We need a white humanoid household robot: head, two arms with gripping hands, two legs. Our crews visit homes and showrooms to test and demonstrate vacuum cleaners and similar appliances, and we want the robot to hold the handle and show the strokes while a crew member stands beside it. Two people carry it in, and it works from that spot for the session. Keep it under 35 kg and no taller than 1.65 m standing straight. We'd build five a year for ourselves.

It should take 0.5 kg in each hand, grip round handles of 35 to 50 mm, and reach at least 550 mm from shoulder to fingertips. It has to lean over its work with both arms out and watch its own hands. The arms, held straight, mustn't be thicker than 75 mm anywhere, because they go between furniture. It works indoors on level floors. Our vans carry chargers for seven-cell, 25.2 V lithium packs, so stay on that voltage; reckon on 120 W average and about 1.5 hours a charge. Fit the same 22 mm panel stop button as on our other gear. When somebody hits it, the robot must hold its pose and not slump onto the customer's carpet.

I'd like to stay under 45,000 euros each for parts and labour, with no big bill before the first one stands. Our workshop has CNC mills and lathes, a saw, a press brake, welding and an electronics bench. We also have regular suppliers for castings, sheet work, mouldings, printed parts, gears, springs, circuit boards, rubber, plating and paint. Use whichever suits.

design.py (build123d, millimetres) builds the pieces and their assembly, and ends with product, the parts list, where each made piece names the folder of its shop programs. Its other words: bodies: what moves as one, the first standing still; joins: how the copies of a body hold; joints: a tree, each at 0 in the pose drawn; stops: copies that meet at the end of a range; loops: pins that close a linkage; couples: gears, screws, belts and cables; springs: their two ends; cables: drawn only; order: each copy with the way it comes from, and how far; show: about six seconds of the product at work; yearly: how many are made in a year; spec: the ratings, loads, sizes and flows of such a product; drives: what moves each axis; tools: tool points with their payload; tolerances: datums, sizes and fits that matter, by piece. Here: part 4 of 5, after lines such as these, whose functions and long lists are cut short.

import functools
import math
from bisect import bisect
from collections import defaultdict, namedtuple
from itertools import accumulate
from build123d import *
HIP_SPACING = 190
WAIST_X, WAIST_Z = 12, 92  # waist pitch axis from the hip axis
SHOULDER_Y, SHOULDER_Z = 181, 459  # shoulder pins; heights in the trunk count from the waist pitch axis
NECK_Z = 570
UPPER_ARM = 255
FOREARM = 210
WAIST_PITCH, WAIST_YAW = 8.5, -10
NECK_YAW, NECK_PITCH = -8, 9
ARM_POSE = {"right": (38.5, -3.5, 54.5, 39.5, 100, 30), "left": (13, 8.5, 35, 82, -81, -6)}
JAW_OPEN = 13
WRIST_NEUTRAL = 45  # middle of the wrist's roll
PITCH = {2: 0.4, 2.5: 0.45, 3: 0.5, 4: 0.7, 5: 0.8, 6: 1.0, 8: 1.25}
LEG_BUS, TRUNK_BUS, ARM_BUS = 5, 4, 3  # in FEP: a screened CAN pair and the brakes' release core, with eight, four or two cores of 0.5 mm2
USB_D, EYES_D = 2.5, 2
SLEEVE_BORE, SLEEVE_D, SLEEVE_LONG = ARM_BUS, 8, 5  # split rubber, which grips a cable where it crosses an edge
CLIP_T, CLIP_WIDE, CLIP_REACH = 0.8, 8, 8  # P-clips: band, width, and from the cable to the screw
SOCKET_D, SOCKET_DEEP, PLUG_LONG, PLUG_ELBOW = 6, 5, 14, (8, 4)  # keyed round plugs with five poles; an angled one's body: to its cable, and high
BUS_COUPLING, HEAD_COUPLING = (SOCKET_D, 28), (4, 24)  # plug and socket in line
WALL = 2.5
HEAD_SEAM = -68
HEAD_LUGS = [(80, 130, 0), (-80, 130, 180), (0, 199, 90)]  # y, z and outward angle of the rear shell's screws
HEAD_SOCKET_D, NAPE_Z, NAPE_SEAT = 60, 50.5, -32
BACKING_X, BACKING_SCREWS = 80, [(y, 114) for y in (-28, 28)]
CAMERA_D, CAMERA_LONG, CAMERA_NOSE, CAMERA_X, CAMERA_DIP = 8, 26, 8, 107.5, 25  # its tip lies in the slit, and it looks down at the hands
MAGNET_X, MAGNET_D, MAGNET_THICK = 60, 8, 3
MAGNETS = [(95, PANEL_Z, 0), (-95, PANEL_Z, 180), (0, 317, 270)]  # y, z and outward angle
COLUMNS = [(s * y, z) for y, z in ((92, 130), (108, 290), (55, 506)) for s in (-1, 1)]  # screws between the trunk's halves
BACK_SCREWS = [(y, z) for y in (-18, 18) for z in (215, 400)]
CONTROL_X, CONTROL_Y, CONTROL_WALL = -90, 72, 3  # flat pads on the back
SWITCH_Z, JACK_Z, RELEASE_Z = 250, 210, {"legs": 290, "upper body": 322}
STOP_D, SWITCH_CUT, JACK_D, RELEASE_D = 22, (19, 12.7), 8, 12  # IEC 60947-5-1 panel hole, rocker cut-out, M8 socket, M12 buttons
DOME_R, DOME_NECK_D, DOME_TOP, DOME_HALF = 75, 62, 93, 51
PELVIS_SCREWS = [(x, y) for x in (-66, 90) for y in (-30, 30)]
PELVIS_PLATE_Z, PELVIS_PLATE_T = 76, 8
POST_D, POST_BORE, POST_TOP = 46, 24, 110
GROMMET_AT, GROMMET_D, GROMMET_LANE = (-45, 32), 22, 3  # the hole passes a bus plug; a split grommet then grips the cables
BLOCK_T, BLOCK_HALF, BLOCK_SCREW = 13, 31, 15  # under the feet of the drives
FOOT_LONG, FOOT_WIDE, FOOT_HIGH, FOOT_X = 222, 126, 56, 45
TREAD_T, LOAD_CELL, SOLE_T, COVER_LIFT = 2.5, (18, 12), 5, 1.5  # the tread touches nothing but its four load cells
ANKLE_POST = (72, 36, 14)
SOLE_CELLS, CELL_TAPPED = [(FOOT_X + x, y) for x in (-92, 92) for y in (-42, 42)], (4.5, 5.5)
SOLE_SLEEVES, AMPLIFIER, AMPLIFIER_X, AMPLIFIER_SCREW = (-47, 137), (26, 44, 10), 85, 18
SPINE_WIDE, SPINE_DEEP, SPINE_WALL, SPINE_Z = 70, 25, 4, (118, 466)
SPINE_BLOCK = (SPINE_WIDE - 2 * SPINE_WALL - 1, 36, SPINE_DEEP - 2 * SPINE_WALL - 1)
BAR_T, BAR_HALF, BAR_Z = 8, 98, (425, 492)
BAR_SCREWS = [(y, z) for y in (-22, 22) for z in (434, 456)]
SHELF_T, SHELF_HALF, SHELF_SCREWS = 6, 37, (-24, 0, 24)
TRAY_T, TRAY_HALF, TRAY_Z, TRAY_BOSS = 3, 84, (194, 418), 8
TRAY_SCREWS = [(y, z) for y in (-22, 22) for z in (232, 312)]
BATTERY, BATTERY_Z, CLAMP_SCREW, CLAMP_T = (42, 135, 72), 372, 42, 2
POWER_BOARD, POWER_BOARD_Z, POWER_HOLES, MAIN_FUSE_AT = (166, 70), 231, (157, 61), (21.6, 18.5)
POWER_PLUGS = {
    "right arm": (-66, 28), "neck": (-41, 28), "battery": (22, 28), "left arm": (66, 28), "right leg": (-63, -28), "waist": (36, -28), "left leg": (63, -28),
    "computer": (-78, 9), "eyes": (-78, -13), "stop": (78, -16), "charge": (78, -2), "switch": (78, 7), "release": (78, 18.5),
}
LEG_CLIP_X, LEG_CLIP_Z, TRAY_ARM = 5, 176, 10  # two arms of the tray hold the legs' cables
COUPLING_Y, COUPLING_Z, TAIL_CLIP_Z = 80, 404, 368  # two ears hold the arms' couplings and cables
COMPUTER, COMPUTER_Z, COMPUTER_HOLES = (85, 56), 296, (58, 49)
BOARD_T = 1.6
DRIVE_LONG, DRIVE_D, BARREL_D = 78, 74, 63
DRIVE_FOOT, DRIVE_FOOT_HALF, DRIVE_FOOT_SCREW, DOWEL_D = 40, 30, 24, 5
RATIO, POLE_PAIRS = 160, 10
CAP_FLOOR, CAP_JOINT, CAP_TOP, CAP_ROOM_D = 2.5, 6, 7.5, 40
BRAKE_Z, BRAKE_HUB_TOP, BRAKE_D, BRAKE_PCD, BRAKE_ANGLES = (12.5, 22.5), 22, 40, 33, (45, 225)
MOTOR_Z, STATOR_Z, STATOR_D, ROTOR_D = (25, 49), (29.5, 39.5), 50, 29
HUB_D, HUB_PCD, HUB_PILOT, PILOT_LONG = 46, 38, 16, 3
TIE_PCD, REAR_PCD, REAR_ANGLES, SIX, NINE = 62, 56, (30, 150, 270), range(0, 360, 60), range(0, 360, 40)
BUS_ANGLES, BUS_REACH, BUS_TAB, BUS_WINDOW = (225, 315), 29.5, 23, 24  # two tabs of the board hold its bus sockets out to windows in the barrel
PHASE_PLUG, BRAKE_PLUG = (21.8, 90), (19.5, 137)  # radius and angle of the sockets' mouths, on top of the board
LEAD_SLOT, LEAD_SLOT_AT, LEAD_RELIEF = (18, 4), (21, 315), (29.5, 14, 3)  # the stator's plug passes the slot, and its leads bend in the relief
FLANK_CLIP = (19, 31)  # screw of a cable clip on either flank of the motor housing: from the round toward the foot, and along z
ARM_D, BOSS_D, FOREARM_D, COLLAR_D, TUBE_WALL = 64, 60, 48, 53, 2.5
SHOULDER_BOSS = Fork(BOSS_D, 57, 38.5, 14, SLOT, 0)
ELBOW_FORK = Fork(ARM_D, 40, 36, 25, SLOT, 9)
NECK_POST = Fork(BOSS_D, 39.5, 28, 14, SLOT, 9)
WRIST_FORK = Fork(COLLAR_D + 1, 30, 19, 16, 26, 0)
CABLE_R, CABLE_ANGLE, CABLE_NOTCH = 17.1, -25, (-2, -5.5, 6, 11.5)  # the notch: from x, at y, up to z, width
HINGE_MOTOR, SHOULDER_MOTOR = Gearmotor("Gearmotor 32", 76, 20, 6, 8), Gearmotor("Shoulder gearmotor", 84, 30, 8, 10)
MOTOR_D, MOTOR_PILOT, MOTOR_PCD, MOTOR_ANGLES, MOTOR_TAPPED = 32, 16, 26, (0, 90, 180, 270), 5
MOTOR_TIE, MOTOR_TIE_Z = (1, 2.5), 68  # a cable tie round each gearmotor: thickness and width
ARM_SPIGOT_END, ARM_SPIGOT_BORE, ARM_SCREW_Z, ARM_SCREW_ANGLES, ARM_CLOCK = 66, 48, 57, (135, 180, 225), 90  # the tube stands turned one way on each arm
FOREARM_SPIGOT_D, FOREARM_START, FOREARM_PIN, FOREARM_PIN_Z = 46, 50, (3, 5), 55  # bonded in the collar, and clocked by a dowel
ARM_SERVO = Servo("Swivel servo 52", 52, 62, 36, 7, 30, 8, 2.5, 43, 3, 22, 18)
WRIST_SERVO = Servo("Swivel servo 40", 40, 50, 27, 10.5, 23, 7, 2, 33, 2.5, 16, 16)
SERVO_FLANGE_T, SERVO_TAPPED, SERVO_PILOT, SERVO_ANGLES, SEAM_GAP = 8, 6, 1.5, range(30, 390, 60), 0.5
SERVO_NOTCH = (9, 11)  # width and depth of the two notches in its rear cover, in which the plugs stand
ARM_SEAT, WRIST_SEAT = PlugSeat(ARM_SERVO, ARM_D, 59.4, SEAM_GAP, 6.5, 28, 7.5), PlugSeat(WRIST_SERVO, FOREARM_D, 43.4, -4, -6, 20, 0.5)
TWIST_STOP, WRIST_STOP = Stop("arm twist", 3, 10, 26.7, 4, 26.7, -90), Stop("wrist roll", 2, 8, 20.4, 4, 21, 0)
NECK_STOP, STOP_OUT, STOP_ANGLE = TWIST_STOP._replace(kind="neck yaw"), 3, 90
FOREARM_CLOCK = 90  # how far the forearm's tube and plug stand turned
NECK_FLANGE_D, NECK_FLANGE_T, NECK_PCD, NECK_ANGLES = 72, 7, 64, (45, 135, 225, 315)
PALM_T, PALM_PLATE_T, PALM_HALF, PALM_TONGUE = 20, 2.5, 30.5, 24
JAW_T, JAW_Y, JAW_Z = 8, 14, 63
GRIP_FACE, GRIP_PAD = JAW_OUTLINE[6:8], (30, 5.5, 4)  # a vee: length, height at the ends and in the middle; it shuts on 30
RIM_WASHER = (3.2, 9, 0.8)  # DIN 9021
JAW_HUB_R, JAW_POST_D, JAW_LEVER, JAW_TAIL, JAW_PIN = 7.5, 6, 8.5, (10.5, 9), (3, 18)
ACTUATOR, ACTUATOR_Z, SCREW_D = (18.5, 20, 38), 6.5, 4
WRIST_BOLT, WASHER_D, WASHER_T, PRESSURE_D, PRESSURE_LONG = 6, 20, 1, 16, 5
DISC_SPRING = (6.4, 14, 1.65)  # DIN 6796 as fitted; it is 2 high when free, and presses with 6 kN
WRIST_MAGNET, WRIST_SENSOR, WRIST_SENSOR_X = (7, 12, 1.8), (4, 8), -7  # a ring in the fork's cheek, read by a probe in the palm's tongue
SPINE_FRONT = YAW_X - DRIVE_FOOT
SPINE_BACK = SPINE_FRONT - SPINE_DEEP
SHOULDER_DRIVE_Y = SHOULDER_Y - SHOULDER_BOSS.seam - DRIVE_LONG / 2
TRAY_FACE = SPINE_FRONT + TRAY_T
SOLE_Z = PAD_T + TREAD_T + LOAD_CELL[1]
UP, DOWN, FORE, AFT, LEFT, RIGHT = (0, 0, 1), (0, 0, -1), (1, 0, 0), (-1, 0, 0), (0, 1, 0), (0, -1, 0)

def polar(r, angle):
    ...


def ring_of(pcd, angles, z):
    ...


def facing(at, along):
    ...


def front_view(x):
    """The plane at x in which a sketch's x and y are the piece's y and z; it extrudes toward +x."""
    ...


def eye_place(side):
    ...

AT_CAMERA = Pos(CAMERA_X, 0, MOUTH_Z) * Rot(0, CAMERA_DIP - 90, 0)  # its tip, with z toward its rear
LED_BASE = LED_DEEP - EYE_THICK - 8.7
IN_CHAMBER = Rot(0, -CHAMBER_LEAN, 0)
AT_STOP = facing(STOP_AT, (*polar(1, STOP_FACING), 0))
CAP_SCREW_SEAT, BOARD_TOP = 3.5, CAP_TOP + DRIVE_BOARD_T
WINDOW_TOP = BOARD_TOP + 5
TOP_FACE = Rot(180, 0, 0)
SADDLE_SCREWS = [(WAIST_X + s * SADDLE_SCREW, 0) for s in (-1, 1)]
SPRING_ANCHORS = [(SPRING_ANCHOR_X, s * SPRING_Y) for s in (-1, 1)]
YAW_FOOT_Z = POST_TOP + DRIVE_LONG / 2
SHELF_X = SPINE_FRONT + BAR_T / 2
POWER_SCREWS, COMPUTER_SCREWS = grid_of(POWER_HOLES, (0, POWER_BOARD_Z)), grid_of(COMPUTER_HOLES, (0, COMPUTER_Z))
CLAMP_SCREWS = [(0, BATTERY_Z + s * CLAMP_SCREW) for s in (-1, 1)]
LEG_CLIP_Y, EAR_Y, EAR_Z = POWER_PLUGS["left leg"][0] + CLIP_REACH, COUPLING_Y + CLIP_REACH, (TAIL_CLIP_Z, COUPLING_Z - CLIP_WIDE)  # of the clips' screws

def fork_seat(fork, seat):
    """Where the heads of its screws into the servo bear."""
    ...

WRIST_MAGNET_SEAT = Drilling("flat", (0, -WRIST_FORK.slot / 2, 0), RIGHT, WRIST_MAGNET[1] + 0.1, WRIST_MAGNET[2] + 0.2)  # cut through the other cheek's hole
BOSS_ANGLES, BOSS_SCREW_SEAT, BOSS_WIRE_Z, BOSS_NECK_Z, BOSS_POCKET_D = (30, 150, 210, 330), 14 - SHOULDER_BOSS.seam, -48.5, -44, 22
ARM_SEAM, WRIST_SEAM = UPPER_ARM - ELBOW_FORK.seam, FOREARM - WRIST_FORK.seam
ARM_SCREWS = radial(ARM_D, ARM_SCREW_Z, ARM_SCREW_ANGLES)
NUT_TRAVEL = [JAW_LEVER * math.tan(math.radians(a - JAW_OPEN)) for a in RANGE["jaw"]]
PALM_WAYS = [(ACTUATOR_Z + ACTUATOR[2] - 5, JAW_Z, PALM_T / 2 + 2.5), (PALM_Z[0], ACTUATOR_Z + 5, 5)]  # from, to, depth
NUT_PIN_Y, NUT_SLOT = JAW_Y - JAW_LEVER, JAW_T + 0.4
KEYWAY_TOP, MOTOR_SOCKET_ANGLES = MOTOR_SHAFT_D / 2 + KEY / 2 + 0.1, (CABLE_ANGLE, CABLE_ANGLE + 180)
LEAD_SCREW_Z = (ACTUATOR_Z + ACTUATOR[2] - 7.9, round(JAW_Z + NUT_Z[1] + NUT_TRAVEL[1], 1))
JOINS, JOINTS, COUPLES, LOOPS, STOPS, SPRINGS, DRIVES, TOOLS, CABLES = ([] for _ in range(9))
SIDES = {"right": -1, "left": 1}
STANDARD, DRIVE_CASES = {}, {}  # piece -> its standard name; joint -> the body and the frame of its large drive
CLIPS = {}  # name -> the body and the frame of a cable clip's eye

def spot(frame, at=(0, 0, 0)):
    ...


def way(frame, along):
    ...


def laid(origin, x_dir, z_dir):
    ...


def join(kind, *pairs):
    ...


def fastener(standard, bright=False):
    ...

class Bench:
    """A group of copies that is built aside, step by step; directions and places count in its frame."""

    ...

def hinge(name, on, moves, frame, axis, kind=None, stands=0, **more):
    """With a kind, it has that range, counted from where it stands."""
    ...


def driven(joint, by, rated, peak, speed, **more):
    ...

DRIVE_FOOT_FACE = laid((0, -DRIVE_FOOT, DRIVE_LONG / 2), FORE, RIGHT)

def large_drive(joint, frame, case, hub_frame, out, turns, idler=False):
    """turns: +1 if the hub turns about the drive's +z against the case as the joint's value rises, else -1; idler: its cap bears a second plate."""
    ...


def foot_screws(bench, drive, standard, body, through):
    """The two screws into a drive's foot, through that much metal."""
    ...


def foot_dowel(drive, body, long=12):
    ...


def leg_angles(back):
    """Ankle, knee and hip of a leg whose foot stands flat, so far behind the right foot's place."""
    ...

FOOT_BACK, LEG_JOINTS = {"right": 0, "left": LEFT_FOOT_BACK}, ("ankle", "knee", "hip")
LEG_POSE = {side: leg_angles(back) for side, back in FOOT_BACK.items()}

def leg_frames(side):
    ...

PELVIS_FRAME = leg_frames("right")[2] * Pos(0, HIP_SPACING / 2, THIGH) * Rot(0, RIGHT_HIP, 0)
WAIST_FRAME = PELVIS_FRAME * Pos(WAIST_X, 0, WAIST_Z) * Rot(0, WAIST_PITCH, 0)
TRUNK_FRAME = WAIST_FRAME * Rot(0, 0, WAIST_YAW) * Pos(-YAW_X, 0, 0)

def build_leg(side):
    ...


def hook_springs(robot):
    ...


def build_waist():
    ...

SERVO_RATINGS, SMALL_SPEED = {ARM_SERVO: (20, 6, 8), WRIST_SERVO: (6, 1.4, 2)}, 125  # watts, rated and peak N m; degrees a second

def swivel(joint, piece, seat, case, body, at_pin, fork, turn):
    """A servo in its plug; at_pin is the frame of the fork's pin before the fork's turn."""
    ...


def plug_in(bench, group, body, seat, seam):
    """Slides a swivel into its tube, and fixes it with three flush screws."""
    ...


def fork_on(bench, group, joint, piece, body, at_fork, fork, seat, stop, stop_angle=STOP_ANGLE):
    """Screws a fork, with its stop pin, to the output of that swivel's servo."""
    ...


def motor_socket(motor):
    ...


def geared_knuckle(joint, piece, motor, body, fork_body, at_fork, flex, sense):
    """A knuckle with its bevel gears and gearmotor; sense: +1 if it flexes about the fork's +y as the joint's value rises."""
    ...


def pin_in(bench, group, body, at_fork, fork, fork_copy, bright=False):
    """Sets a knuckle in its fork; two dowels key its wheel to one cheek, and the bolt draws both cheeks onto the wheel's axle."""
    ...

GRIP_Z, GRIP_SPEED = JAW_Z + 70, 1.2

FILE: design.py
def build_hand(side, frame):
    body, nut_body, screw_body, grip = (f"{side} {name}" for name in ("hand", "jaw nut", "lead screw", "grip"))
    bench = Bench(body, frame)
    bench.palm = bench.add("Palm", body)
    join("glue", (bench.add("Wrist sensor", body, facing((WRIST_SENSOR_X, 0.3 - PALM_TONGUE / 2, 0), LEFT), (0, -12, 0)), bench.palm))
    unit = Bench(f"{side} actuator", frame)
    case, screw = unit.add_pair(("Jaw actuator", "Lead screw"), (body, screw_body), (Location(), Location()))
    nut = unit.add("Jaw nut", nut_body, Pos(0, 0, JAW_Z), (0, 0, 14))
    pins = unit.add_all("Nut pin", nut_body, [facing((JAW_PIN[1] / 2, s * NUT_PIN_Y, JAW_Z), AFT) for s in (-1, 1)], (PALM_T, 0, 0))
    bench.mount(unit, (-PALM_T - 2, 0, 0))
    for s, name in ((-1, "thumb"), (1, "finger")):
        jaw, pivot = f"{side} {name}", laid((-s * JAW_T / 2, s * JAW_Y, JAW_Z), (0, s, 0), (s, 0, 0))
        finger, along = Bench(jaw, frame * pivot), Vector(GRIP_FACE[0]) - Vector(GRIP_FACE[1])
        join("glue", (finger.add("Jaw", jaw), finger.add("Grip pad", jaw, laid(Vector(GRIP_FACE[1]) + along / 2, along, UP), (-5, 0, 0))))
        bench.mount(finger, (0, s * PALM_HALF, 0))
        hinge(jaw, body, jaw, frame * pivot, DOWN, "jaw", JAW_OPEN)
        LOOPS.append({"between": [jaw, nut_body], "type": "slot", "at": spot(frame * pivot, (-JAW_LEVER, 0, JAW_T / 2)), "axis": way(frame, FORE), "along": way(frame, LEFT)})
    posts = bench.add_all("Jaw post", body, [facing((-PALM_T / 2, s * JAW_Y, JAW_Z), FORE) for s in (-1, 1)], (PALM_T + 2, 0, 0))
    for s in (-1, 1):
        outside = s * (PALM_T / 2 + PALM_PLATE_T)
        bench.add("Palm plate", body, front_view(min(outside, s * PALM_T / 2)).location, (s * 6, 0, 0))
        bench.add_all("Rim washer", body, [facing((outside, u * JAW_Y, JAW_Z), (s, 0, 0)) for u in (-1, 1)], (s * 4, 0, 0))
        bench.screws("ISO7380 M3x8", body, [(outside + s * RIM_WASHER[2], u * JAW_Y, JAW_Z) for u in (-1, 1)], (-s, 0, 0))
    join("press", *((post, bench.palm) for post in posts), *((pin, nut) for pin in pins))
    JOINTS.append({"name": grip, "type": "slide", "on": body, "moves": nut_body, "at": spot(frame, (0, 0, JAW_Z)), "axis": way(frame, UP), "range": [round(t, 2) for t in NUT_TRAVEL]})
    STOPS.extend({"joint": grip, "at": round(t, 2), "between": [nut, bench.palm]} for t in NUT_TRAVEL)
    hinge(screw_body, body, screw_body, frame * Pos(0, 0, JAW_Z), UP)
    COUPLES.append({"follows": screw_body, "drive": grip, "ratio": -360 / PITCH[SCREW_D], "between": [screw, nut]})
    driven(grip, (case, screw), 250, 350, GRIP_SPEED)
    TOOLS.append({"on": bench.palm, "at": spot(frame, (0, 0, GRIP_Z)), "payload_kg": 0.5})
    return bench


def arm_frames(side):
    """The frames of the shoulder's pin, the upper arm, the elbow's pin, the forearm, the wrist's pin and the hand."""
    s, (pitch, roll, twist, elbow, wrist_roll, wrist_pitch) = SIDES[side], ARM_POSE[side]
    boss = TRUNK_FRAME * Pos(0, s * SHOULDER_Y, SHOULDER_Z) * Rot(0, -pitch, 0) * laid((0, 0, 0), DOWN, (0, s, 0))
    upper = boss * Rot(0, 90 - roll, 0)
    fork = upper * Pos(0, 0, UPPER_ARM) * Rot(0, 0, s * (twist - 90))
    fore = fork * Rot(0, elbow, 0)
    wrist = fore * Pos(0, 0, FOREARM) * Rot(0, 0, wrist_roll)
    return boss, upper, fork, fore, wrist, wrist * Rot(0, wrist_pitch, 0)


def build_arm(side):
    s, (_, roll, twist, elbow, wrist_roll, wrist_pitch) = SIDES[side], ARM_POSE[side]
    at_boss, at_upper, at_fork, at_fore, at_wrist, at_hand = arm_frames(side)
    boss, upper, fork, fore, wrist, hand = (f"{side} {link}" for link in ("shoulder", "upper arm", "elbow fork", "forearm", "wrist", "hand"))
    hinge(f"{side} shoulder roll", boss, upper, at_boss, RIGHT, "shoulder roll", roll)
    hinge(f"{side} arm twist", upper, fork, at_upper * Pos(0, 0, ARM_SEAM), (0, 0, s), "arm twist", twist)
    hinge(f"{side} elbow", fork, fore, at_fork, LEFT, "elbow", elbow)
    hinge(f"{side} wrist roll", fore, wrist, at_fore * Pos(0, 0, WRIST_SEAM), UP, "wrist roll", wrist_roll + s * WRIST_NEUTRAL)

    forearm = geared_knuckle(f"{side} elbow", "Elbow knuckle", HINGE_MOTOR, fore, fork, at_fork, elbow, 1)
    join("glue", (forearm.add("Forearm tube", fore, Rot(0, 0, FOREARM_CLOCK), (0, 0, 80)), forearm.housing))
    join("press", (forearm.add(fastener("ISO2338 {}x{}".format(*FOREARM_PIN)), fore, facing((0, -COLLAR_D / 2, FOREARM_PIN_Z), LEFT), (0, -8, 0)), forearm.housing))
    forearm.frame = at_fore * Rot(0, 0, FOREARM_CLOCK)
    roller = swivel(f"{side} wrist roll", "Wrist plug", WRIST_SEAT, fore, wrist, forearm.frame * Pos(0, 0, FOREARM), WRIST_FORK, wrist_roll - FOREARM_CLOCK)
    plug_in(forearm, roller, fore, WRIST_SEAT, WRIST_SEAM)
    yoke = fork_on(forearm, roller, f"{side} wrist roll", "Wrist fork", wrist, at_wrist, WRIST_FORK, WRIST_SEAT, WRIST_STOP, STOP_ANGLE + s * WRIST_NEUTRAL)

    # The wrist's pitch is set for a task with a key, and clamped: 6 kN on two friction washers hold 19 N m, or 140 N at the grip; a sensor reads it
    forearm.frame, pincer = at_wrist, build_hand(side, at_hand)
    join("press", (forearm.add("Cable sleeve", wrist, Pos(0, 0, -WRIST_FORK.floor - SLEEVE_LONG), (0, 0, 45)), yoke))
    magnet = facing((0, -WRIST_FORK.slot / 2 - WRIST_MAGNET_SEAT.depth, 0), LEFT)
    join("glue", (forearm.add("Wrist magnet", wrist, magnet, (0, WRIST_FORK.d, 0)), yoke))
    forearm.mount(pincer, way(Rot(0, wrist_pitch, 0), (0, 0, 45)))
    washers = forearm.add_all("Friction washer", wrist, [facing((0, u * PALM_TONGUE / 2, 0), (0, u, 0)) for u in (-1, 1)], (-math.copysign(40, wrist_pitch), 0, 0))
    cheek = WRIST_FORK.slot / 2
    forearm.add("Pressure bush", wrist, facing((0, cheek, 0), LEFT), (0, 16, 0))
    forearm.add("Disc spring", wrist, facing((0, cheek + PRESSURE_LONG, 0), LEFT), (0, 12, 0))
    forearm.screws("ISO4762 M6x45", wrist, [(0, cheek + PRESSURE_LONG + DISC_SPRING[2], 0)], RIGHT)
    hinge(f"{side} wrist pitch", wrist, hand, at_wrist, LEFT, "wrist pitch", wrist_pitch, holds_by=[washers[1], pincer.palm])

    arm = geared_knuckle(f"{side} shoulder roll", "Shoulder knuckle", SHOULDER_MOTOR, upper, boss, at_boss, 90 - roll, -1)
    arm.frame = at_upper * Rot(0, 0, -s * ARM_CLOCK)
    arm.add("Upper arm tube", upper, Location(), (0, 0, 100))
    for at, along in ARM_SCREWS:
        arm.screws("ISO10642 M3x8", upper, [at], along)
    twister = swivel(f"{side} arm twist", "Arm plug", ARM_SEAT, upper, fork, arm.frame * Pos(0, 0, UPPER_ARM), ELBOW_FORK, s * twist)
    plug_in(arm, twister, upper, ARM_SEAT, ARM_SEAM)
    cheeks = fork_on(arm, twister, f"{side} arm twist", "Elbow fork", fork, at_fork, ELBOW_FORK, ARM_SEAT, TWIST_STOP)
    arm.frame = at_fork
    join("press", (arm.add("Cable sleeve", fork, Pos(0, 0, fork_seat(ELBOW_FORK, ARM_SEAT) - SLEEVE_LONG - 1), (0, 0, 75)), cheeks))
    pin_in(arm, forearm, fork, at_fork, ELBOW_FORK, cheeks)
    return arm


def build_shoulder(side):
    s, boss, at_boss = SIDES[side], f"{side} shoulder", arm_frames(side)[0]
    face = SHOULDER_Y - SHOULDER_BOSS.seam
    drive = large_drive(
        f"{side} shoulder pitch", TRUNK_FRAME * laid((0, s * (face - DRIVE_LONG), SHOULDER_Z), (0, 0, s), (0, s, 0)), "trunk",
        at_boss * Pos(0, 0, -SHOULDER_BOSS.seam - DRIVE_LONG) * Rot(0, 0, BOSS_ANGLES[0]), boss, -s,
    )
    foot_dowel(drive, "trunk")
    hinge(f"{side} shoulder pitch", "trunk", boss, at_boss * Pos(0, 0, -SHOULDER_BOSS.seam), (0, 0, -s), "shoulder pitch", ARM_POSE[side][0])
    to_boss = drive.frame.inverse() * at_boss
    drive.fork = drive.add("Shoulder boss", boss, to_boss, (0, 0, 10))
    rubber = drive.add("Cable sleeve", boss, to_boss * facing((0, s * (HUB_D / 2 - 0.4), BOSS_WIRE_Z), (0, -s, 0)), way(to_boss, (0, s * 8, 0)))
    join("press", (rubber, drive.fork))
    drive.screws("ISO4762 M4x20", boss, ring_of(HUB_PCD, BOSS_ANGLES, BOSS_SCREW_SEAT), DOWN, to_boss)
    return drive


# ---------------------------------------------------------------- neck and head
AT_NECK = TRUNK_FRAME * Pos(0, 0, NECK_Z) * Rot(0, 0, 180)  # turned round, so that the gear cap faces left
NECK_FRAME = AT_NECK * Rot(0, 0, NECK_YAW)
HEAD_FRAME = NECK_FRAME * Rot(0, 0, 180) * Rot(0, NECK_PITCH, 0)


def build_neck():
    hinge("neck yaw", "trunk", "neck", AT_NECK * Pos(0, 0, -NECK_POST.seam), UP, "neck yaw", NECK_YAW)
    hinge("neck pitch", "neck", "head", NECK_FRAME, RIGHT, "neck pitch", NECK_PITCH)
    neck = swivel("neck yaw", "Neck housing", ARM_SEAT, "trunk", "neck", AT_NECK, NECK_POST, NECK_YAW)
    post = fork_on(neck, neck, "neck yaw", "Neck post", "neck", NECK_FRAME, NECK_POST, ARM_SEAT, NECK_STOP)
    pin_in(neck, geared_knuckle("neck pitch", "Neck knuckle", HINGE_MOTOR, "head", "neck", NECK_FRAME, -NECK_PITCH, -1), "neck", NECK_FRAME, NECK_POST, post)
    neck.frame = TRUNK_FRAME
    neck.add("Neck shelf", "trunk", Pos(0, 0, BAR_Z[1]), (0, 0, -45))
    neck.screws("ISO4762 M3x12", "trunk", ring_of(NECK_PCD, NECK_ANGLES, BAR_Z[1]), UP)
    return neck


def coupling(bench, piece, name, size, body, place, screw, toward, *further):
    """A socket in a clip, with its plug on that side."""
    clip = bench.clip(name, size[0], body, place, screw)
    eye = (bench.frame.inverse() * CLIPS[name][1]).position
    join("clamp", (bench.add(piece, body, facing(eye - Vector(toward) * CLIP_WIDE, toward), Vector(toward) * 2 * CLIP_WIDE, *further), clip))


def build_face():
    face = Bench("face", HEAD_FRAME)
    shell = face.add("Face shell", "head")
    for side, s in SIDES.items():
        eye = Bench(f"{side} eye", HEAD_FRAME * eye_place(s))
        lens = eye.add("Eye lens", "head")
        led = eye.add("Eye LED", "head", Pos(0, 0, LED_BASE), (0, 0, -10))
        face.mount(eye, way(eye_place(s), (0, 0, 20)))
        join("glue", (lens, shell), (led, lens))
    mouth = Bench("mouth", HEAD_FRAME)
    backing = mouth.add("Mouth backing", "head")
    join("glue", (mouth.add("Camera", "head", AT_CAMERA, way(AT_CAMERA, (0, 0, CAMERA_LONG + 8))), backing))
    face.mount(mouth, (-70, 0, 0), (0, 0, 50), (-120, 0, 0))
    face.screws("TAPPING 2.9x13", "head", [(BACKING_X, *BACKING_SCREWS[0])], FORE)
    coupling(face, "Head coupling", "head coupling", HEAD_COUPLING, "head", laid((BACKING_X, *BACKING_SCREWS[1]), LEFT, AFT), "TAPPING 2.9x13", UP, (-170, 0, 0))
    return face


# ---------------------------------------------------------------- trunk
def build_spine():
    spine = Bench("spine", TRUNK_FRAME)
    spine.add("Spine", "trunk")
    spine.add("Spine block", "trunk", laid((SPINE_FRONT - SPINE_WALL, 0, YAW_FOOT_Z), LEFT, AFT), (0, 0, -45))
    return spine


def build_tray():
    tray = Bench("tray", TRUNK_FRAME)
    frame = tray.add("Tray", "trunk")
    inserts = tray.add_all("Insert", "trunk", [facing((TRAY_FACE + BATTERY[0], y, z), FORE) for y, z in CLAMP_SCREWS], (8, 0, 0))
    join("press", *((insert, frame) for insert in inserts))  # they are set hot
    for side, s in SIDES.items():
        tail, socket = (laid((TRAY_FACE + TRAY_BOSS, s * EAR_Y, z), (0, s, 0), FORE) for z in EAR_Z)
        coupling(tray, "Arm coupling", f"{side} coupling", BUS_COUPLING, "trunk", socket, "TAPPING 2.9x9.5", DOWN)
        tray.clip(f"{side} arm", ARM_BUS, "trunk", tail, "TAPPING 2.9x9.5")
        tray.clip(f"{side} leg", LEG_BUS, "trunk", laid((LEG_CLIP_X, s * LEG_CLIP_Y, LEG_CLIP_Z), (0, s, 0), FORE), "TAPPING 2.9x9.5")
    return tray


def build_back():
    back = Bench("back", TRUNK_FRAME)
    shell, pad = back.add("Back shell", "trunk", IN_CHAMBER.inverse()), lambda z: laid((CONTROL_X, CONTROL_Y, z), LEFT, AFT)
    for piece, place, long in (("Stop button", AT_STOP, 35), ("Charge socket", pad(JACK_Z), 15), *(("Release button", pad(z), 20) for z in RELEASE_Z.values())):
        back.add(piece, "trunk", place, way(place, (0, 0, long)))
        back.add(f"{piece} nut", "trunk", place * Pos(0, 0, -CONTROL_WALL) * TOP_FACE, way(place, (0, 0, -long)))
    join("press", (back.add("Main switch", "trunk", pad(SWITCH_Z), (-20, 0, 0)), shell))
    return back


def with_magnets(piece, place, along):
    bench = Bench(piece.lower(), TRUNK_FRAME)
    shell = bench.add(piece, "trunk", place)
    bench.magnets = bench.add_all("Panel magnet", "trunk", [facing((MAGNET_X, y, z), along) for y, z, _ in MAGNETS], -5 * Vector(along))
    join("glue", *((magnet, shell) for magnet in bench.magnets))
    return bench


def build_robot():
    robot, plate_top = Bench("robot", PELVIS_FRAME), PELVIS_PLATE_Z + PELVIS_PLATE_T
    plate = robot.add("Pelvis plate", "pelvis", Pos(0, 0, PELVIS_PLATE_Z))
    places = [Pos(GROMMET_AT[0], s * GROMMET_AT[1], PELVIS_PLATE_Z) * Rot(0, 0, turn) for s, turn in ((-1, 0), (1, -90))]
    join("press", *((grommet, plate) for grommet in robot.add_all("Pelvis grommet", "pelvis", places, (0, 0, 12))))
    robot.add("Waist saddle", "pelvis", Pos(WAIST_X, 0, WAIST_Z - DRIVE_FOOT), (0, 0, -10))
    robot.screws("ISO4762 M6x20", "pelvis", [(x, y, plate_top) for x, y in SADDLE_SCREWS], DOWN)
    robot.add_all("Spring post", "pelvis", [Pos(x, y, plate_top) for x, y in SPRING_ANCHORS], (0, 0, 10))
    robot.screws("ISO4762 M6x20", "pelvis", [(x, y, PELVIS_PLATE_Z) for x, y in SPRING_ANCHORS], UP)
    waist, pitch, yaw = build_waist()
    robot.mount(waist, (0, 0, 45))
    foot_screws(robot, pitch, "ISO4762 M6x25", "pelvis", BLOCK_T)
    for side in SIDES:
        leg, hip = build_leg(side)
        robot.mount(leg, (0, 0, -10))
        foot_screws(robot, hip, "ISO4762 M6x55", "pelvis", plate_top - DRIVE_FOOT)
    hook_springs(robot)
    tilted = Rot(0, WAIST_PITCH, 0)
    robot.add("Pelvis cover", "pelvis", Location(), (0, 0, 12), way(tilted, (0, 0, 200)))
    robot.screws("TAPPING 2.9x16", "pelvis", [(x, y, PELVIS_PLATE_Z) for x, y in PELVIS_SCREWS], UP)

    robot.frame = TRUNK_FRAME
    robot.dowel("trunk", TRUNK_FRAME.inverse() * yaw.frame * DRIVE_FOOT_FACE, yaw.housing)
    robot.drive_clip("waist yaw", 0, TRUNK_BUS)
    robot.mount(build_spine(), (-10, 0, 0))
    foot_screws(robot, yaw, "ISO4762 M6x30", "trunk", SPINE_WALL + SPINE_BLOCK[2])
    robot.add("Shoulder bar", "trunk", front_view(SPINE_FRONT).location, (10, 0, 0))
    robot.screws("ISO4762 M5x12", "trunk", [(SPINE_FRONT - SPINE_WALL, y, z) for y, z in BAR_SCREWS], FORE, clear=20)
    shoulders = {side: build_shoulder(side) for side in SIDES}
    for drive in shoulders.values():
        robot.mount(drive, (10, 0, 0))
        foot_screws(robot, drive, "ISO4762 M6x20", "trunk", BAR_T)
    robot.mount(build_neck(), (0, 0, 70))
    robot.screws("ISO4762 M4x16", "trunk", [(SHELF_X, y, BAR_Z[1] + SHELF_T) for y in SHELF_SCREWS], DOWN)

    robot.mount(build_tray(), (10, 0, 0))
    robot.screws("ISO7380 M4x8", "trunk", [(TRAY_FACE, y, z) for y, z in TRAY_SCREWS], AFT)
    for piece, z, standard, holes in (("Power board", POWER_BOARD_Z, "TAPPING 2.9x9.5", POWER_SCREWS), ("Computer", COMPUTER_Z, "TAPPING 2.2x9.5", COMPUTER_SCREWS)):
        robot.add(piece, "trunk", front_view(TRAY_FACE + TRAY_BOSS).location * Pos(0, z, 0), (20, 0, 0))
        robot.screws(standard, "trunk", [(TRAY_FACE + TRAY_BOSS + BOARD_T, y, z) for y, z in holes], AFT)
    robot.add("Battery", "trunk", front_view(TRAY_FACE).location * Pos(0, BATTERY_Z, 0), (50, 0, 0))
    robot.add("Battery clamp", "trunk", front_view(TRAY_FACE + BATTERY[0]).location * Pos(0, BATTERY_Z, 0), (10, 0, 0))
    robot.screws("ISO7380 M4x8", "trunk", [(TRAY_FACE + BATTERY[0] + CLAMP_T, y, z) for y, z in CLAMP_SCREWS], AFT)

    robot.mount(build_back(), (-110, 0, 0))
    robot.screws("ISO7380 M4x10", "trunk", [(SPINE_BACK - 4, y, z) for y, z in BACK_SCREWS], FORE)
    # The arms go on while the chest is open, so that their cables can be coupled and clipped
    for side in SIDES:
        pin_in(robot, build_arm(side), f"{side} shoulder", arm_frames(side)[0], SHOULDER_BOSS, shoulders[side].fork, bright=True)
    chest, panel = with_magnets("Chest shell", IN_CHAMBER.inverse(), AFT), with_magnets("Chest panel", Location(), FORE)
    robot.mount(chest, (50, 0, 0), (0, 0, 650))
    robot.screws("TAPPING 2.9x13", "trunk", [(-3, y, z) for y, z in COLUMNS], FORE)
    robot.mount(panel, (40, 0, 0))
    join("magnet", *zip(panel.magnets, chest.magnets))

    robot.frame = HEAD_FRAME
    robot.mount(build_face(), (0, 0, 105))
    robot.screws("ISO4762 M4x10", "head", [(NAPE_SEAT, 0, NAPE_Z)], FORE)
    robot.add("Rear head shell", "head", Location(), (-20, 0, 0))
    robot.screws("TAPPING 2.9x13", "head", [(HEAD_SEAM - 3, y, z) for y, z, _ in HEAD_LUGS], FORE)
    return robot.steps


ORDER = build_robot()


# ================================================================ cables
# They are threaded as the groups are built, straight plug first: 6 across through knuckles, bosses and hollow servos, and in the neck the 4 mm plug of
# camera and eyes after it. Split sleeves and grommets go in afterwards, and the waist's cables are laid before the dome. The order leaves them out
GREY, BLACK = "light grey rubber", "black rubber"


def cable(d, *runs, finish=GREY):
    """Each run is a body, its frame and corners in that frame. Every corner is rounded as widely as its neighbours allow: three diameters or more."""
    bodies, corners = zip(*((body, Vector(spot(frame, at))) for body, frame, *points in runs for at in points))
    legs = [b - a for a, b in zip(corners, corners[1:])]
    ways = [leg.normalized() for leg in legs]
    turns = [0, *(math.tan(math.radians(a.get_angle(b)) / 2) for a, b in zip(ways, ways[1:])), 0]
    room = [leg.length / (a + b + 0.001) for leg, a, b in zip(legs, turns, turns[1:])]
    stations = [(bodies[0], corners[0], ways[0])]
    for k in range(1, len(legs)):
        reach = min(room[k - 1], room[k], 12 * d) * turns[k]
        stations += [(bodies[k], corners[k] - ways[k - 1] * reach, ways[k - 1]), (bodies[k], corners[k] + ways[k] * reach, ways[k])]
    stations.append((bodies[-1], corners[-1], ways[-1]))
    kept = [stations[0], *(this for before, this in zip(stations, stations[1:]) if (this[1] - before[1]).length > 0.2)]
    CABLES.append({"d": d, "finish": finish, "through": [[body, [round(v, 2) for v in at], [round(v, 4) for v in heading]] for body, at, heading in kept]})


BUS_Z, PLUG_X = (CAP_FLOOR + WINDOW_TOP) / 2, TRAY_FACE + TRAY_BOSS + BOARD_T + 2
LEG_CABLE_Y = BUS_Z - DRIVE_LONG / 2


def at_plug(name, out=24, aside=(0, 0)):
    """Straight out of that plug of the power board. A limb's CAN pair and release core end in the small plug beside it."""
    y, z, _ = Vector(POWER_PLUGS[name]) + Vector(aside)
    return "trunk", TRUNK_FRAME, (PLUG_X, y, POWER_BOARD_Z + z), (PLUG_X + out, y, POWER_BOARD_Z + z)


def at_drive(joint, window, leaving, out=13):
    """Straight through one of a large drive's two windows, from the socket behind it."""
    return *DRIVE_CASES[joint], *[(*polar(BUS_REACH + k, BUS_ANGLES[window]), BUS_Z) for k in (0, out)][::1 if leaving else -1]


def lay_drive_leads(body, frame):
    """Stator and brake plug into the board; their leads lie round the brake, and so let the cap come off by 40."""
    lane, mouth = (BRAKE_D + STATOR_D) / 4, BOARD_TOP + 1
    for k, colour in zip((-1, 0, 1), ("red", "yellow", "blue")):
        level, slot = 16 - 1.4 * k, polar(LEAD_SLOT_AT[0], LEAD_SLOT_AT[1] - 6 * k)
        turn = [(*polar(lane + 1, angle), level) for angle in (-12, 20, 50)]
        socket = [(5 - 2 * k, 21.5, 20 - k / 2), (-2 * k, 28.5, 20), (-4 * k, 27, mouth), (-4 * k, PHASE_PLUG[0], mouth)]
        cable(1.2, (body, frame, (*slot, STATOR_Z[0] - 2.5), (*slot, level), *turn, *socket), finish=f"{colour} rubber")  # 0.5 mm2
    for k in (0, 1):
        turn = [(*polar(lane + 1, angle), z + k) for angle, z in ((240, 15), (205, 15), (170, 13))]
        socket = [(*polar(r, BRAKE_PLUG[1] + 3 * k), mouth) for r in (lane + 1, BRAKE_PLUG[0])]
        cable(0.8, (body, frame, (*polar(BRAKE_D / 2, 250), 15 + k), *turn, *socket), finish=BLACK)


def in_clip(name, along, before=0, after=0):
    """Straight through that clip, along its y (1) or against it (-1), with a corner so far before and after it."""
    half = CLIP_WIDE / 2
    return *CLIPS[name], *[(0, along * y, 0) for y in sorted({-half - before, -half, half, half + after})]


def clipped_drive(joint, window, leaving, beyond):
    """Out of a large drive's window, and along its flank through the clip."""
    x, y, _ = (DRIVE_CASES[joint][1].inverse() * CLIPS[joint][1]).position
    corners = [(*polar(BUS_REACH, BUS_ANGLES[window]), BUS_Z), (x, y, BUS_Z), *((x, y, FLANK_CLIP[1] + z) for z in (-CLIP_WIDE / 2, CLIP_WIDE / 2, CLIP_WIDE / 2 + beyond))]
    return *DRIVE_CASES[joint], *corners[::1 if leaving else -1]


# The free bows. Each lies between two clips, grommets or sleeves, crosses one joint, and is longer than the end of that joint's range takes
Bow = namedtuple("Bow", "out corners into")  # straight out of one hold, round the corners, and straight into the next
BOWS = {
    "hip": Bow(27, [(21, 21, 205), (21, -22, 197), (29, -20, 149)], 28),
    "knee": Bow(14, [(19, -7, 78), (-13, -13, 61), (-37, 23, 63)], 28),
    "ankle": Bow(13, [(-19, -1, 42), (-37, 6, 18), (-44, 32, -13)], 26),
    "right leg yaw": Bow(3, [(2, -75, 130), (-43, -48, 115)], 14),
    "left leg yaw": Bow(3, [(3, 69, 123), (-39, 42, 113)], 14),
    "waist yaw": Bow(9, [(-35, -56, 125), (-24, -37, 108)], 19),
    "right leg pitch": Bow(19, [(-40, -11, 142), (-50, -27, 114)], 17),
    "left leg pitch": Bow(19, [(-40, 11, 142), (-50, 27, 114)], 17),
    "waist pitch": Bow(19, [(-38, 2, 133), (-51, -20, 114)], 14),
    "right shoulder": Bow(36, [(-44, -121, 341), (-32, -128, 414)], 18),
    "left shoulder": Bow(27, [(-47, 106, 340), (-36, 128, 419)], 12),
}
DOME_GAP_END = 68  # down to here a cable is guided between post and dome

def through_waist(name, angle, hole):
    """From a hanging bow for the yaw down between post and dome; then in a bow for the pitch to a grommet in the pelvis plate."""
    gap, yaw, pitch = polar((POST_D + DOME_NECK_D) / 4 - WALL / 2, angle), BOWS[f"{name} yaw"], BOWS[f"{name} pitch"]
    return (
        ("trunk", TRUNK_FRAME, *yaw.corners), ("waist", WAIST_FRAME, (*gap, DOME_TOP + yaw.into), (*gap, DOME_GAP_END - pitch.out)),
        ("pelvis", PELVIS_FRAME, *pitch.corners, *((*hole, PELVIS_PLATE_Z + z) for z in (PELVIS_PLATE_T + pitch.into, PELVIS_PLATE_T, 0))),
    )


def lay_waist_cables():
    (x, y), yaw_top = GROMMET_AT, POST_TOP + DRIVE_LONG - BUS_Z
    hole = (x + GROMMET_LANE, GROMMET_LANE - y)
    cable(TRUNK_BUS, at_plug("waist", 34), ("trunk", TRUNK_FRAME, (-6, 52, yaw_top)), at_drive("waist yaw", 1, False, 24))
    cable(
        TRUNK_BUS, clipped_drive("waist yaw", 0, True, BOWS["waist yaw"].out), *through_waist("waist", 185, hole),
        ("pelvis", PELVIS_FRAME, (*hole, 70), (x - 12, hole[1], 57)), at_drive("waist pitch", 1, False, 46),
    )
    for side, s in SIDES.items():
        leg, hole, window = f"{side} leg", (x - GROMMET_LANE, s * (y + GROMMET_LANE)), s * HIP_SPACING / 2 + LEG_CABLE_Y
        cable(
            LEG_BUS, at_plug(leg, LEG_CLIP_X + CLIP_T + LEG_BUS / 2 - PLUG_X), in_clip(leg, -s, after=BOWS[f"{leg} yaw"].out), *through_waist(leg, 180 - s * 45, hole),
            ("pelvis", PELVIS_FRAME, (*hole, 62), (-52, window, 54)), at_drive(f"{side} hip", 0, False),
        )


def lay_leg_cables(side):
    (at_foot, at_shin, at_thigh), (foot, shin, thigh) = leg_frames(side), (f"{side} {link}" for link in ("foot", "shin", "thigh"))
    ankle, knee, hip = (BOWS[name] for name in LEG_JOINTS)
    cable(
        LEG_BUS, clipped_drive(f"{side} hip", 1, True, hip.out), (thigh, at_thigh, *hip.corners), in_clip(thigh, 1, hip.into, knee.out), (thigh, at_thigh, *knee.corners),
        clipped_drive(f"{side} knee", 1, False, knee.into), finish=BLACK,
    )
    cable(
        LEG_BUS, at_drive(f"{side} knee", 0, True), in_clip(shin, -1, 12, ankle.out), (shin, at_shin, *ankle.corners),
        clipped_drive(f"{side} ankle", 1, False, ankle.into), finish=BLACK,
    )
    notch, level, ends = -ANKLE_POST[0] / 2 - 3.5, SOLE_Z + SOLE_T + AMPLIFIER[2] / 2, [AMPLIFIER_X + s * AMPLIFIER[0] / 2 for s in (-1, 1)]
    cable(ARM_BUS, at_drive(f"{side} ankle", 0, True, 26), (foot, at_foot, (notch, LEG_CABLE_Y, 98), (notch, 0, 78), (notch, 0, 38), (notch + 6, -28, 36), (44, -28, 34), (58, -12, level), (ends[0], -12, level)))
    for x, y in SOLE_CELLS:
        front, u, low = x > FOOT_X, math.copysign(1, y), SOLE_Z - LOAD_CELL[1] / 2
        rise = [(SOLE_SLEEVES[front], 0.75 * u, z) for z in (low, level + 2)]
        over = [(ends[1] + 14, 6 * u, level)] if front else [(notch, 23 * u, level), (44, 23 * u, level), (58, 5 * u, level)]
        cable(1.6, (foot, at_foot, (x, y - u * LOAD_CELL[0] / 2, low), *rise, *over, (ends[front], *over[-1][1:])), finish=BLACK)


# In a fork's slot the cable lies in a loop as long as the hinge's whole range takes (shoulder 65, elbow 52, neck 56, wrist 36): corners from the pin, as each stands
HINGE_LOOPS = {
    "right shoulder": [(0, -15, BOSS_WIRE_Z), (0, 6, -51), (-24, -5, -17)], "left shoulder": [(0, 13, BOSS_WIRE_Z), (5, -7, -51), (-21, -8, -19)],
    "right elbow": [(0, 0, -35.5), (-11, -3, -26), (-2, -9, -16)], "left elbow": [(0, 0, -34.5), (-13, 4, -28), (-13, -9, -13)], "neck": [(0, 0, -30), (21, -6, -23)],
}
LOOP_ENDS = {"right upper arm": 3, "left upper arm": 1, "right forearm": -6, "left forearm": -2, "head": -2}  # where each turns into its knuckle
WRIST_LOOPS, WAY_X = {"right": [(-4, -3, -15), (-15, 2, -8)], "left": [(-10, -4, -12), (-20, -5, -3)]}, (PALM_WAYS[1][2] - PALM_T) / 2
NECK_LANES = {ARM_BUS: (0.4, -1.6), USB_D: (1.5, 1), EYES_D: (-0.3, 2.2)}  # side by side in the neck's bores
PLUG_SUNK = SERVO_NOTCH[1] + SOCKET_DEEP - PLUG_LONG  # how far a plug's end lies under its servo's rear face


def into_knuckle(body, frame, end, lane=(0.4, 0)):
    """Through the tongue, and up the side of its gearmotor."""
    return body, frame * Rot(0, 0, CABLE_ANGLE) * Pos(*lane), (CABLE_R, 0, LOOP_ENDS[body]), (CABLE_R, 0, end)


def service_loop(body, frame, motor, servo, rear):
    """From a knuckle's gearmotor back along its side and on to the servo: the 90 to spare let the swivel be plugged in outside the tube."""
    r, start, out = (MOTOR_D + ARM_BUS) / 2, motor_socket(motor), MOTOR_SOCKET_ANGLES[1]
    bend = [(*polar(r + 2, angle), start - 45) for angle in (out + 5, (out + 90) / 2, 85)]
    return body, frame, (*polar(r, out), start - PLUG_ELBOW[0]), *bend, (0, r, start + 6), (0, servo.socket_r, rear - 3), (0, servo.socket_r, rear + PLUG_SUNK)


def through_servo(case, body, frame, servo, rear, front):
    """From the servo's second socket in a U-turn into its hollow shaft, over whose length the cable twists."""
    start, over = rear + PLUG_SUNK, 6 * ARM_BUS - servo.socket_r
    bend = start - 3 * ARM_BUS
    return (case, frame, (0, -servo.socket_r, start), (0, -servo.socket_r, bend), (0, over, bend), (0, over, start + 0.5)), (body, frame, (0, 0, front))


def lay_arm_cables(side):
    s, (at_boss, at_upper, at_fork, at_fore, at_wrist, at_hand) = SIDES[side], arm_frames(side)
    boss, upper, fork, fore, wrist, hand = (f"{side} {link}" for link in ("shoulder", "upper arm", "elbow fork", "forearm", "wrist", "hand"))
    pitch, top, window = f"{side} shoulder pitch", int(s > 0), s * (SHOULDER_DRIVE_Y + LEG_CABLE_Y)
    x = TRAY_FACE + TRAY_BOSS + CLIP_T + BUS_COUPLING[0] / 2
    cable(TRUNK_BUS, at_plug(f"{side} arm", 40), ("trunk", TRUNK_FRAME, (40, window, 440), (29, window, 495), (-11, window - 5 * s, 501)), at_drive(pitch, top, False, 23))
    cable(ARM_BUS, at_drive(pitch, 1 - top, True, 8), ("trunk", TRUNK_FRAME, (x, s * 60, 418), (x, s * COUPLING_Y, 414), (x, s * COUPLING_Y, COUPLING_Z)), finish=BLACK)
    # A hanging loop under the shoulder's boss winds on and off its drum
    bow = BOWS[boss]
    cable(
        ARM_BUS, ("trunk", TRUNK_FRAME, (x, s * COUPLING_Y, COUPLING_Z - BUS_COUPLING[1])), in_clip(f"{side} arm", -s, after=bow.out), ("trunk", TRUNK_FRAME, *bow.corners),
        (boss, at_boss, (0, s * (HUB_D / 2 + bow.into), BOSS_WIRE_Z), (0, s * HUB_D / 2, BOSS_WIRE_Z), *HINGE_LOOPS[boss]),
        into_knuckle(upper, at_upper, motor_socket(SHOULDER_MOTOR) - PLUG_ELBOW[0]), finish=BLACK,
    )
    probe = 0.3 - PALM_TONGUE / 2 + WRIST_SENSOR[1]
    cable(0.6, (hand, at_hand, (WRIST_SENSOR_X, probe, 0), (WRIST_SENSOR_X, probe + 1.8, 0), (WRIST_SENSOR_X, probe + 1.8, ACTUATOR_Z)), finish=BLACK)
    for body, frame, motor, seat, seam, turns, straight, onward in (
        (upper, at_upper, SHOULDER_MOTOR, ARM_SEAT, ARM_SEAM, fork, 4, [(fork, at_fork, *HINGE_LOOPS[f"{side} elbow"]), into_knuckle(fore, at_fore, motor_socket(HINGE_MOTOR) - PLUG_ELBOW[0])]),
        (fore, at_fore, HINGE_MOTOR, WRIST_SEAT, WRIST_SEAM, wrist, 9, [(hand, at_hand, *WRIST_LOOPS[side], (WAY_X, 0, ACTUATOR_Z))]),
    ):
        front = seam - seat.out
        cable(ARM_BUS, service_loop(body, frame, motor, seat.servo, front - seat.servo.long), finish=BLACK)
        cable(ARM_BUS, *through_servo(body, turns, frame, seat.servo, front - seat.servo.long, front + straight), *onward, finish=BLACK)


def lay_head_cables():
    """Bus, camera and eyes each have their own cable through the hollow neck; the last two end in one plug, so that the face comes off."""
    r, front = ARM_SERVO.socket_r, NECK_Z - NECK_POST.seam - ARM_SEAT.out
    rear, at_knuckle, top = front - ARM_SERVO.long, NECK_FRAME * Rot(0, -NECK_PITCH, 0), motor_socket(HINGE_MOTOR)

    def through_neck(d, below, end):
        lane = Rot(0, 0, CABLE_ANGLE) * Pos(*NECK_LANES[d]) * Rot(0, 0, -CABLE_ANGLE)
        return (
            ("trunk", AT_NECK * lane, (0, 0, rear - below - NECK_Z)), ("neck", NECK_FRAME * lane, *HINGE_LOOPS["neck"]), into_knuckle("head", at_knuckle, end, NECK_LANES[d]),
        )

    socket, plug = rear + PLUG_SUNK, CLIP_WIDE - HEAD_COUPLING[1]
    into_plug, out_of_socket = ((*CLIPS["head coupling"], (0, start, 0), (0, start + 12, 0)) for start in (plug - 12, CLIP_WIDE))
    cable(ARM_BUS, at_plug("neck", 42), ("trunk", TRUNK_FRAME, (8, -32, 412), (-r, 0, rear - 26), (-r, 0, socket)))
    cable(ARM_BUS, ("trunk", TRUNK_FRAME, (r, 0, socket), (r + 1, 0, rear - 12)), *through_neck(ARM_BUS, 12, top - PLUG_ELBOW[0]), finish=BLACK)
    cable(
        USB_D, ("trunk", TRUNK_FRAME, (PLUG_X + 7, COMPUTER[0] / 2, COMPUTER_Z), (PLUG_X + 7, 62, COMPUTER_Z), (8, 52, COMPUTER_Z + 10), (12, 2, 410)),
        *through_neck(USB_D, 30, MOTOR_TIE_Z + 15), ("head", at_knuckle, (19, 2, top - 15), (19, 2, top + 25)), into_plug, finish=BLACK,
    )
    cable(
        EYES_D, at_plug("eyes", 50), ("trunk", TRUNK_FRAME, (20, -52, 300), (14, -8, 410)),
        *through_neck(EYES_D, 30, MOTOR_TIE_Z + 15), ("head", at_knuckle, (18, 5, top - 15), (18, 5, top + 28)), into_plug, finish=BLACK,
    )
    cable(USB_D, out_of_socket, ("head", HEAD_FRAME, (46, 12, 94)), ("head", HEAD_FRAME * AT_CAMERA, (0, 0, CAMERA_LONG + 36), (0, 0, CAMERA_LONG)), finish=BLACK)
    for s in SIDES.values():
        for pole, colour in ((1, "red rubber"), (-1, BLACK)):
            aside = ("head", HEAD_FRAME, (58, 24 + 2 * s + pole, 96), (52, 24 + 2 * s + pole, 128))
            cable(0.8, out_of_socket, aside, ("head", HEAD_FRAME * eye_place(s), (1.2 * pole, 0, -45), (1.2 * pole, 0, LED_BASE - 4)), finish=colour)


def lay_trunk_cables():
    for pole, colour in ((1, "red rubber"), (-1, BLACK)):
        y, face = POWER_PLUGS["battery"][0] + 3.6 * pole, TRAY_FACE + BATTERY[0]
        cable(4.2, at_plug("battery", 50, (3.6 * pole, 0)), ("trunk", TRUNK_FRAME, (face + 20, y, 350), (face, y, 350)), finish=colour)  # 6 mm2
        buttons = [("release", pair, lane, z, 18, 2) for pair, lane, z in zip((-2.5, 2.5), (10, 6), RELEASE_Z.values())]
        for name, pair, lane, z, deep, apart in (("switch", 0, 14, SWITCH_Z, 17, 3.5), ("charge", 0, 14, JACK_Z, 13, 2), *buttons):
            side, level, y = TRAY_HALF + lane + pole, POWER_BOARD_Z + POWER_PLUGS[name][1] + pair + 1.25 * pole, CONTROL_Y + apart * pole
            corners = (PLUG_X + 16 + pole, side, level), (SPINE_FRONT - 12, side, z + 2 * pole), (CONTROL_X + deep + 10, y, z), (CONTROL_X + deep, y, z)
            cable(1.6, at_plug(name, 16, (0, pair + 1.25 * pole)), ("trunk", TRUNK_FRAME, *corners), finish=colour)
    # Six cores to the stop button's three contacts
    cable(TRUNK_BUS, at_plug("stop", 24), ("trunk", TRUNK_FRAME, (-10, 92, 172)), ("trunk", TRUNK_FRAME * AT_STOP, (0, 0, -50), (0, 0, -32)))
    end = -COMPUTER[0] / 2
    cable(ARM_BUS, at_plug("computer", 20), ("trunk", TRUNK_FRAME, (PLUG_X + 7, end - 30, COMPUTER_Z), (PLUG_X + 7, end, COMPUTER_Z)))


lay_trunk_cables()
lay_waist_cables()
lay_head_cables()
for case in DRIVE_CASES.values():
    lay_drive_leads(*case)
for side in SIDES:
    lay_leg_cables(side)
    lay_arm_cables(side)


def stance(back):
    return {
        f"{side} {name}": round(now - drawn, 3)
        for side in SIDES for name, now, drawn in zip(LEG_JOINTS, leg_angles(FOOT_BACK[side] - back), LEG_POSE[side])
    }


def stroke(reach, turn, grip):
    arms = {"shoulder pitch": 30 * reach, "shoulder roll": 10 * reach, "arm twist": -16 * reach, "elbow": -24 * reach, "wrist roll": -25 * reach, "grip": grip}
    return {
        **{f"{side} {name}": round(value, 1) for side in SIDES for name, value in arms.items()},
        "waist pitch": 6 * reach, "waist yaw": turn, "neck yaw": 1.5 * turn, "neck pitch": 14 * reach,
    }


SHOW = [
    {"light": True, "move": {**stance(80 * reach), **stroke(reach, turn, grip)}, "seconds": 0.75} for reach, turn, grip in (
        (0.5, 12, 0.4), (1, 25, 1.2), (0.5, 18, 0.6), (0.2, 4, -0.2), (0.5, -10, -1), (1, -20, -1.6), (0.5, -12, -0.8), (0, 0, 0),
    )
]

# ================================================================ pieces
ALUMINIUM, GEAR_STEEL, WHITE, BRIGHT = "aluminium 6061-T6", "case-hardening steel 16MnCr5", "white paint", "aluminium"
MADE = [
    (ALUMINIUM, BRIGHT, (
        "Drive cap", "Brake housing", "Bearing housing", "Bearing ring", "Ankle post", "Knee block", "Hip block", "Leg spacer", "Sole plate", "Tread plate",
        "Shin drive plate", "Shin idler plate", "Thigh drive plate", "Thigh idler plate", "Pelvis plate", "Waist saddle", "Waist drive cheek",
        "Waist idler cheek", "Waist post", "Spine", "Shoulder bar", "Neck shelf", "Battery clamp", "Neck housing", "Neck post", "Neck knuckle",
        "Shoulder boss", "Shoulder knuckle", "Upper arm tube", "Arm plug", "Elbow fork", "Elbow knuckle", "Forearm tube", "Wrist plug", "Wrist fork", "Knuckle cap",
        "Motor flange 32", "Spine block", "Encoder rod", "Palm",
    )),
    (ALUMINIUM, "#38383c aluminium", ("Motor housing",)),
    (ALUMINIUM, "#55555c aluminium", ("Palm plate", "Jaw")),
    ("aluminium 7075-T6", BRIGHT, ("Output hub",)),
    ("stainless steel 303", "stainless steel", ("Rotor shaft", "Spring post", "Jaw post", "Pressure bush")),
    ("spring steel", "blackened steel", ("Waist spring",)),
    ("phosphor bronze", "phosphor bronze", ("Jaw nut",)),
    ("phenolic laminate", "brown plastic", ("Friction washer",)),
    ("rubber NBR", "black rubber", ("Sole pad", "Grip pad")),
    ("acrylic", "#c01428 plastic", ("Eye lens",)),
    ("PA12", WHITE, ("Face shell", "Rear head shell", "Chest shell", "Back shell", "Pelvis cover", "Waist dome", "Thigh cover", "Shin cover", "Foot cover")),
    ("PA12", "#eceff4 paint", ("Chest panel",)),
    ("PA12", "black paint", ("Mouth backing",)),
    ("PA12", "white plastic", ("Tray", "Gear shield")),
    ("FR4", "green plastic", ("Drive board", "Power board")),
]


def unit(name, finish, grams, **more):
    """The pieces of one bought unit, each with its share of the mass."""
    return {piece: {"bought": name, "finish": finish, "material": "steel", "grams": mass, **more} for piece, mass in grams.items()}


def rings(piece, name, inner, outer):
    return unit(name, "steel", {f"{piece} inner ring": inner, f"{piece} outer ring": outer})


def thread(male, d, pitch, start, end, at=(0, 0)):
    return {"male": male, "d": d, "pitch": pitch, "from": [*at, start], "to": [*at, end]}


def tapped(d, pcd, angles, start, deep):
    return [thread(False, d, PITCH[d], start, start + deep, polar(pcd / 2, angle)) for angle in angles]


def gearmotor_unit(motor, case, shaft):
    name = f"planetary servo gearmotor {MOTOR_D} mm 196:1 with brake and its release input, absolute output encoder and CAN driver, 24 V {motor.watts} W, {motor.rated} N m"
    return unit(name, "blackened steel", {motor.piece: case}, threads=tapped(3, MOTOR_PCD, MOTOR_ANGLES, 0, MOTOR_TAPPED)) | unit(name, "blackened steel", {f"{motor.piece} shaft": shaft})


def servo_unit(servo, case, output):
    watts, rated, _ = SERVO_RATINGS[servo]
    name = f"hollow strain wave servo {servo.d} mm 100:1 with crossed roller bearing, brake and its release input, absolute output encoder and CAN driver, 24 V {watts} W, {rated} N m"
    return {
        **unit(name, "blackened steel", {servo.piece: case}, threads=tapped(servo.case_screw, servo.case_pcd, SERVO_ANGLES, servo.face, SERVO_TAPPED)),
        **unit(name, "steel", {f"{servo.piece} output": output}, threads=tapped(servo.screw, servo.pcd, SIX, 0, SERVO_TAPPED)),
    }


JAW_ACTUATOR = "lead screw servo actuator M4, 16 mm, self-locking, with encoder, sensor input and CAN driver, 24 V 4 W, 250 N"
PIECES = {piece: {"folder": piece.lower().replace(" ", "_"), "material": material, "finish": finish} for material, finish, pieces in MADE for piece in pieces}
PIECES |= {piece: {"bought": standard, "finish": "steel" if "ISO2338" in standard or "bright" in piece else "blackened steel"} for piece, standard in STANDARD.items()}
PIECES |= {
    **unit("frameless brushless motor 50 x 10, 24 V 70 W, 0.27 N m", "copper", {"Stator": 75, "Rotor": 38}),
    **unit("spring-applied brake 40 x 10, 24 V 3 W, 0.32 N m", "blackened steel", {"Brake": 62, "Brake hub": 12}),
    **unit("flat strain wave reducer set, size 20, 160:1", "steel", {"Circular spline": 75, "Flexspline": 25, "Wave generator": 45}),
    **gearmotor_unit(HINGE_MOTOR, 340, 20), **gearmotor_unit(SHOULDER_MOTOR, 390, 20), **servo_unit(ARM_SERVO, 345, 35), **servo_unit(WRIST_SERVO, 200, 20),
    **unit(JAW_ACTUATOR, "steel", {"Jaw actuator": 43}),
    **unit(JAW_ACTUATOR, "steel", {"Lead screw": 2}, threads=[thread(True, SCREW_D, PITCH[SCREW_D], ACTUATOR_Z + ACTUATOR[2], LEAD_SCREW_Z[1])]),
    **rings("Rotor bearing", "ball bearing 6701-2RS C3, 12 x 18 x 4", 1, 2), **unit("needle roller bearing NK 16/20, 16 x 24 x 20", "steel", {"Needle bearing": 27}),
    **rings("Output bearing", "crossed roller bearing 30 x 55 x 10, sealed", 40, 80),
    **{f"{piece} {ring} ring": {"bought": name} for piece, name in (("Idler bearing", "BEARING 6802"), ("Pinion bearing", "BEARING 6901")) for ring in ("inner", "outer")},
    **unit(f"bonded magnet ring 24 x 10 x 1.5, {2 * POLE_PAIRS} poles on its face, as many as the rotor has", "dark grey plastic", {"Magnet ring": 3}),
    **unit("encoder magnet 6 x 2.5, diametrically magnetised", "steel", {"Encoder magnet": 0.5}),
    # No stock gears: the shop can't cut bevel teeth, so a gear maker cuts and laps this pair to the drawing
    **unit("straight bevel gear on a hollow 20 mm axle, module 1.5, 24 teeth, case-hardened, journals ground", "steel", {"Bevel wheel": 77}, material=GEAR_STEEL),
    **unit("straight bevel pinion on a keyed shank, module 1.5, 12 teeth, case-hardened, shank ground", "steel", {"Bevel pinion": 40}, material=GEAR_STEEL),
    **unit("flanged plain bush 20 x 22 x 3.5, steel-backed bronze with PTFE, 140 MPa", "dark grey plastic", {"Flanged bush": 2.5}),
    **unit("hardened dowel pin ISO 8734 3x18", "steel", {"Nut pin": 1}),
    **unit("split rubber cable grommet sleeve 3 x 8 x 5", "black rubber", {"Cable sleeve": 0.2}, material="rubber EPDM"),
    **unit("split rubber cable grommet 22 x 8 for two cables of 4 and 5", "black rubber", {"Pelvis grommet": 3}, material="rubber EPDM"),
    **{f"Cable clip {d}": {"bought": f"nylon P-clip for a {d} mm cable", "finish": "black plastic", "material": "PA6", "grams": 0.3} for d in (ARM_BUS, TRUNK_BUS, LEG_BUS, SOCKET_D)},
    **unit("nylon cable tie 2.5 x 150", "black plastic", {"Cable tie": 0.4}, material="PA6"),
    **unit("keyed round cable plug 6 x 14, five poles, 9 A", "black plastic", {"Bus plug": 1}, material="PA6"),
    **unit("keyed round cable plug 6 mm, angled, five poles, 9 A", "black plastic", {"Angled bus plug": 1}, material="PA6"),
    **unit("keyed in-line cable plug and socket 6 x 28, five poles, 9 A", "black plastic", {"Arm coupling": 2}, material="PA6"),
    **unit("keyed in-line cable plug and socket 4 x 24, eight poles, 1 A", "black plastic", {"Head coupling": 1}, material="PA6"),
    **unit("wave washer 15 x 17.7 x 0.25, 1.2 high when free, 35 N at 0.6", "blackened steel", {"Wave washer": 0.15}, material="spring steel"),
    **unit("ring magnet 12 x 7 x 1.8, diametrically magnetised", "steel", {"Wrist magnet": 1}),
    **unit("three-axis Hall angle sensor in a probe 4 x 8, 3.3 V 3 mA", "black plastic", {"Wrist sensor": 0.3}, material="PA6"),
    **unit("momentary push button 12 mm, sunk, 24 V 3 A, normally open", "black plastic", {"Release button": 5}, material="PA6", threads=[thread(True, RELEASE_D, 0.75, 0, -12)]),
    **unit("panel nut M12x0.75", "steel", {"Release button nut": 1}, threads=[thread(False, RELEASE_D, 0.75, 0, 2)]),
    **unit("conical spring washer DIN 6796 M6", "blackened steel", {"Disc spring": 1.4}),
    **unit("washer DIN 9021 M3, stainless", "stainless steel", {"Rim washer": 0.3}),
    **unit("tension and compression load cell 18 x 12, 500 N", "steel", {"Load cell": 14}, threads=[
        thread(False, 3, PITCH[3], 0, CELL_TAPPED[0]), thread(False, 3, PITCH[3], LOAD_CELL[1], LOAD_CELL[1] - CELL_TAPPED[1])]),
    **unit("four-channel load cell amplifier with CAN, 24 V 0.5 W", "black plastic", {"Sole amplifier": 15}, material="ABS"),
    **unit("lithium-ion battery 25.2 V 7 Ah with 40 A protection, balancer and thermistor", "blue plastic", {"Battery": 760}, material="ABS"),
    **unit("single-board computer 85 x 56 with CAN, analogue inputs and posture sensor, 5 V 8 W", "green plastic", {"Computer": 70}, material="FR4"),
    **unit("USB camera 8 x 26 with a pinhole lens of 100 degrees, 5 V 0.5 W", "black plastic", {"Camera": 3}, material="ABS"),
    **unit("latching stop button 22 mm, 24 V 3 A, two contacts normally closed and one normally open", "red plastic", {"Stop button": 35}, material="PA6", threads=[thread(True, STOP_D, 1, 0, -14)]),
    **unit("panel nut M22x1", "black plastic", {"Stop button nut": 2}, material="PA6", threads=[thread(False, STOP_D, 1, 0, 4)]),
    **unit("panel nut M8x1", "steel", {"Charge socket nut": 1}, threads=[thread(False, JACK_D, 1, 0, 2)]),
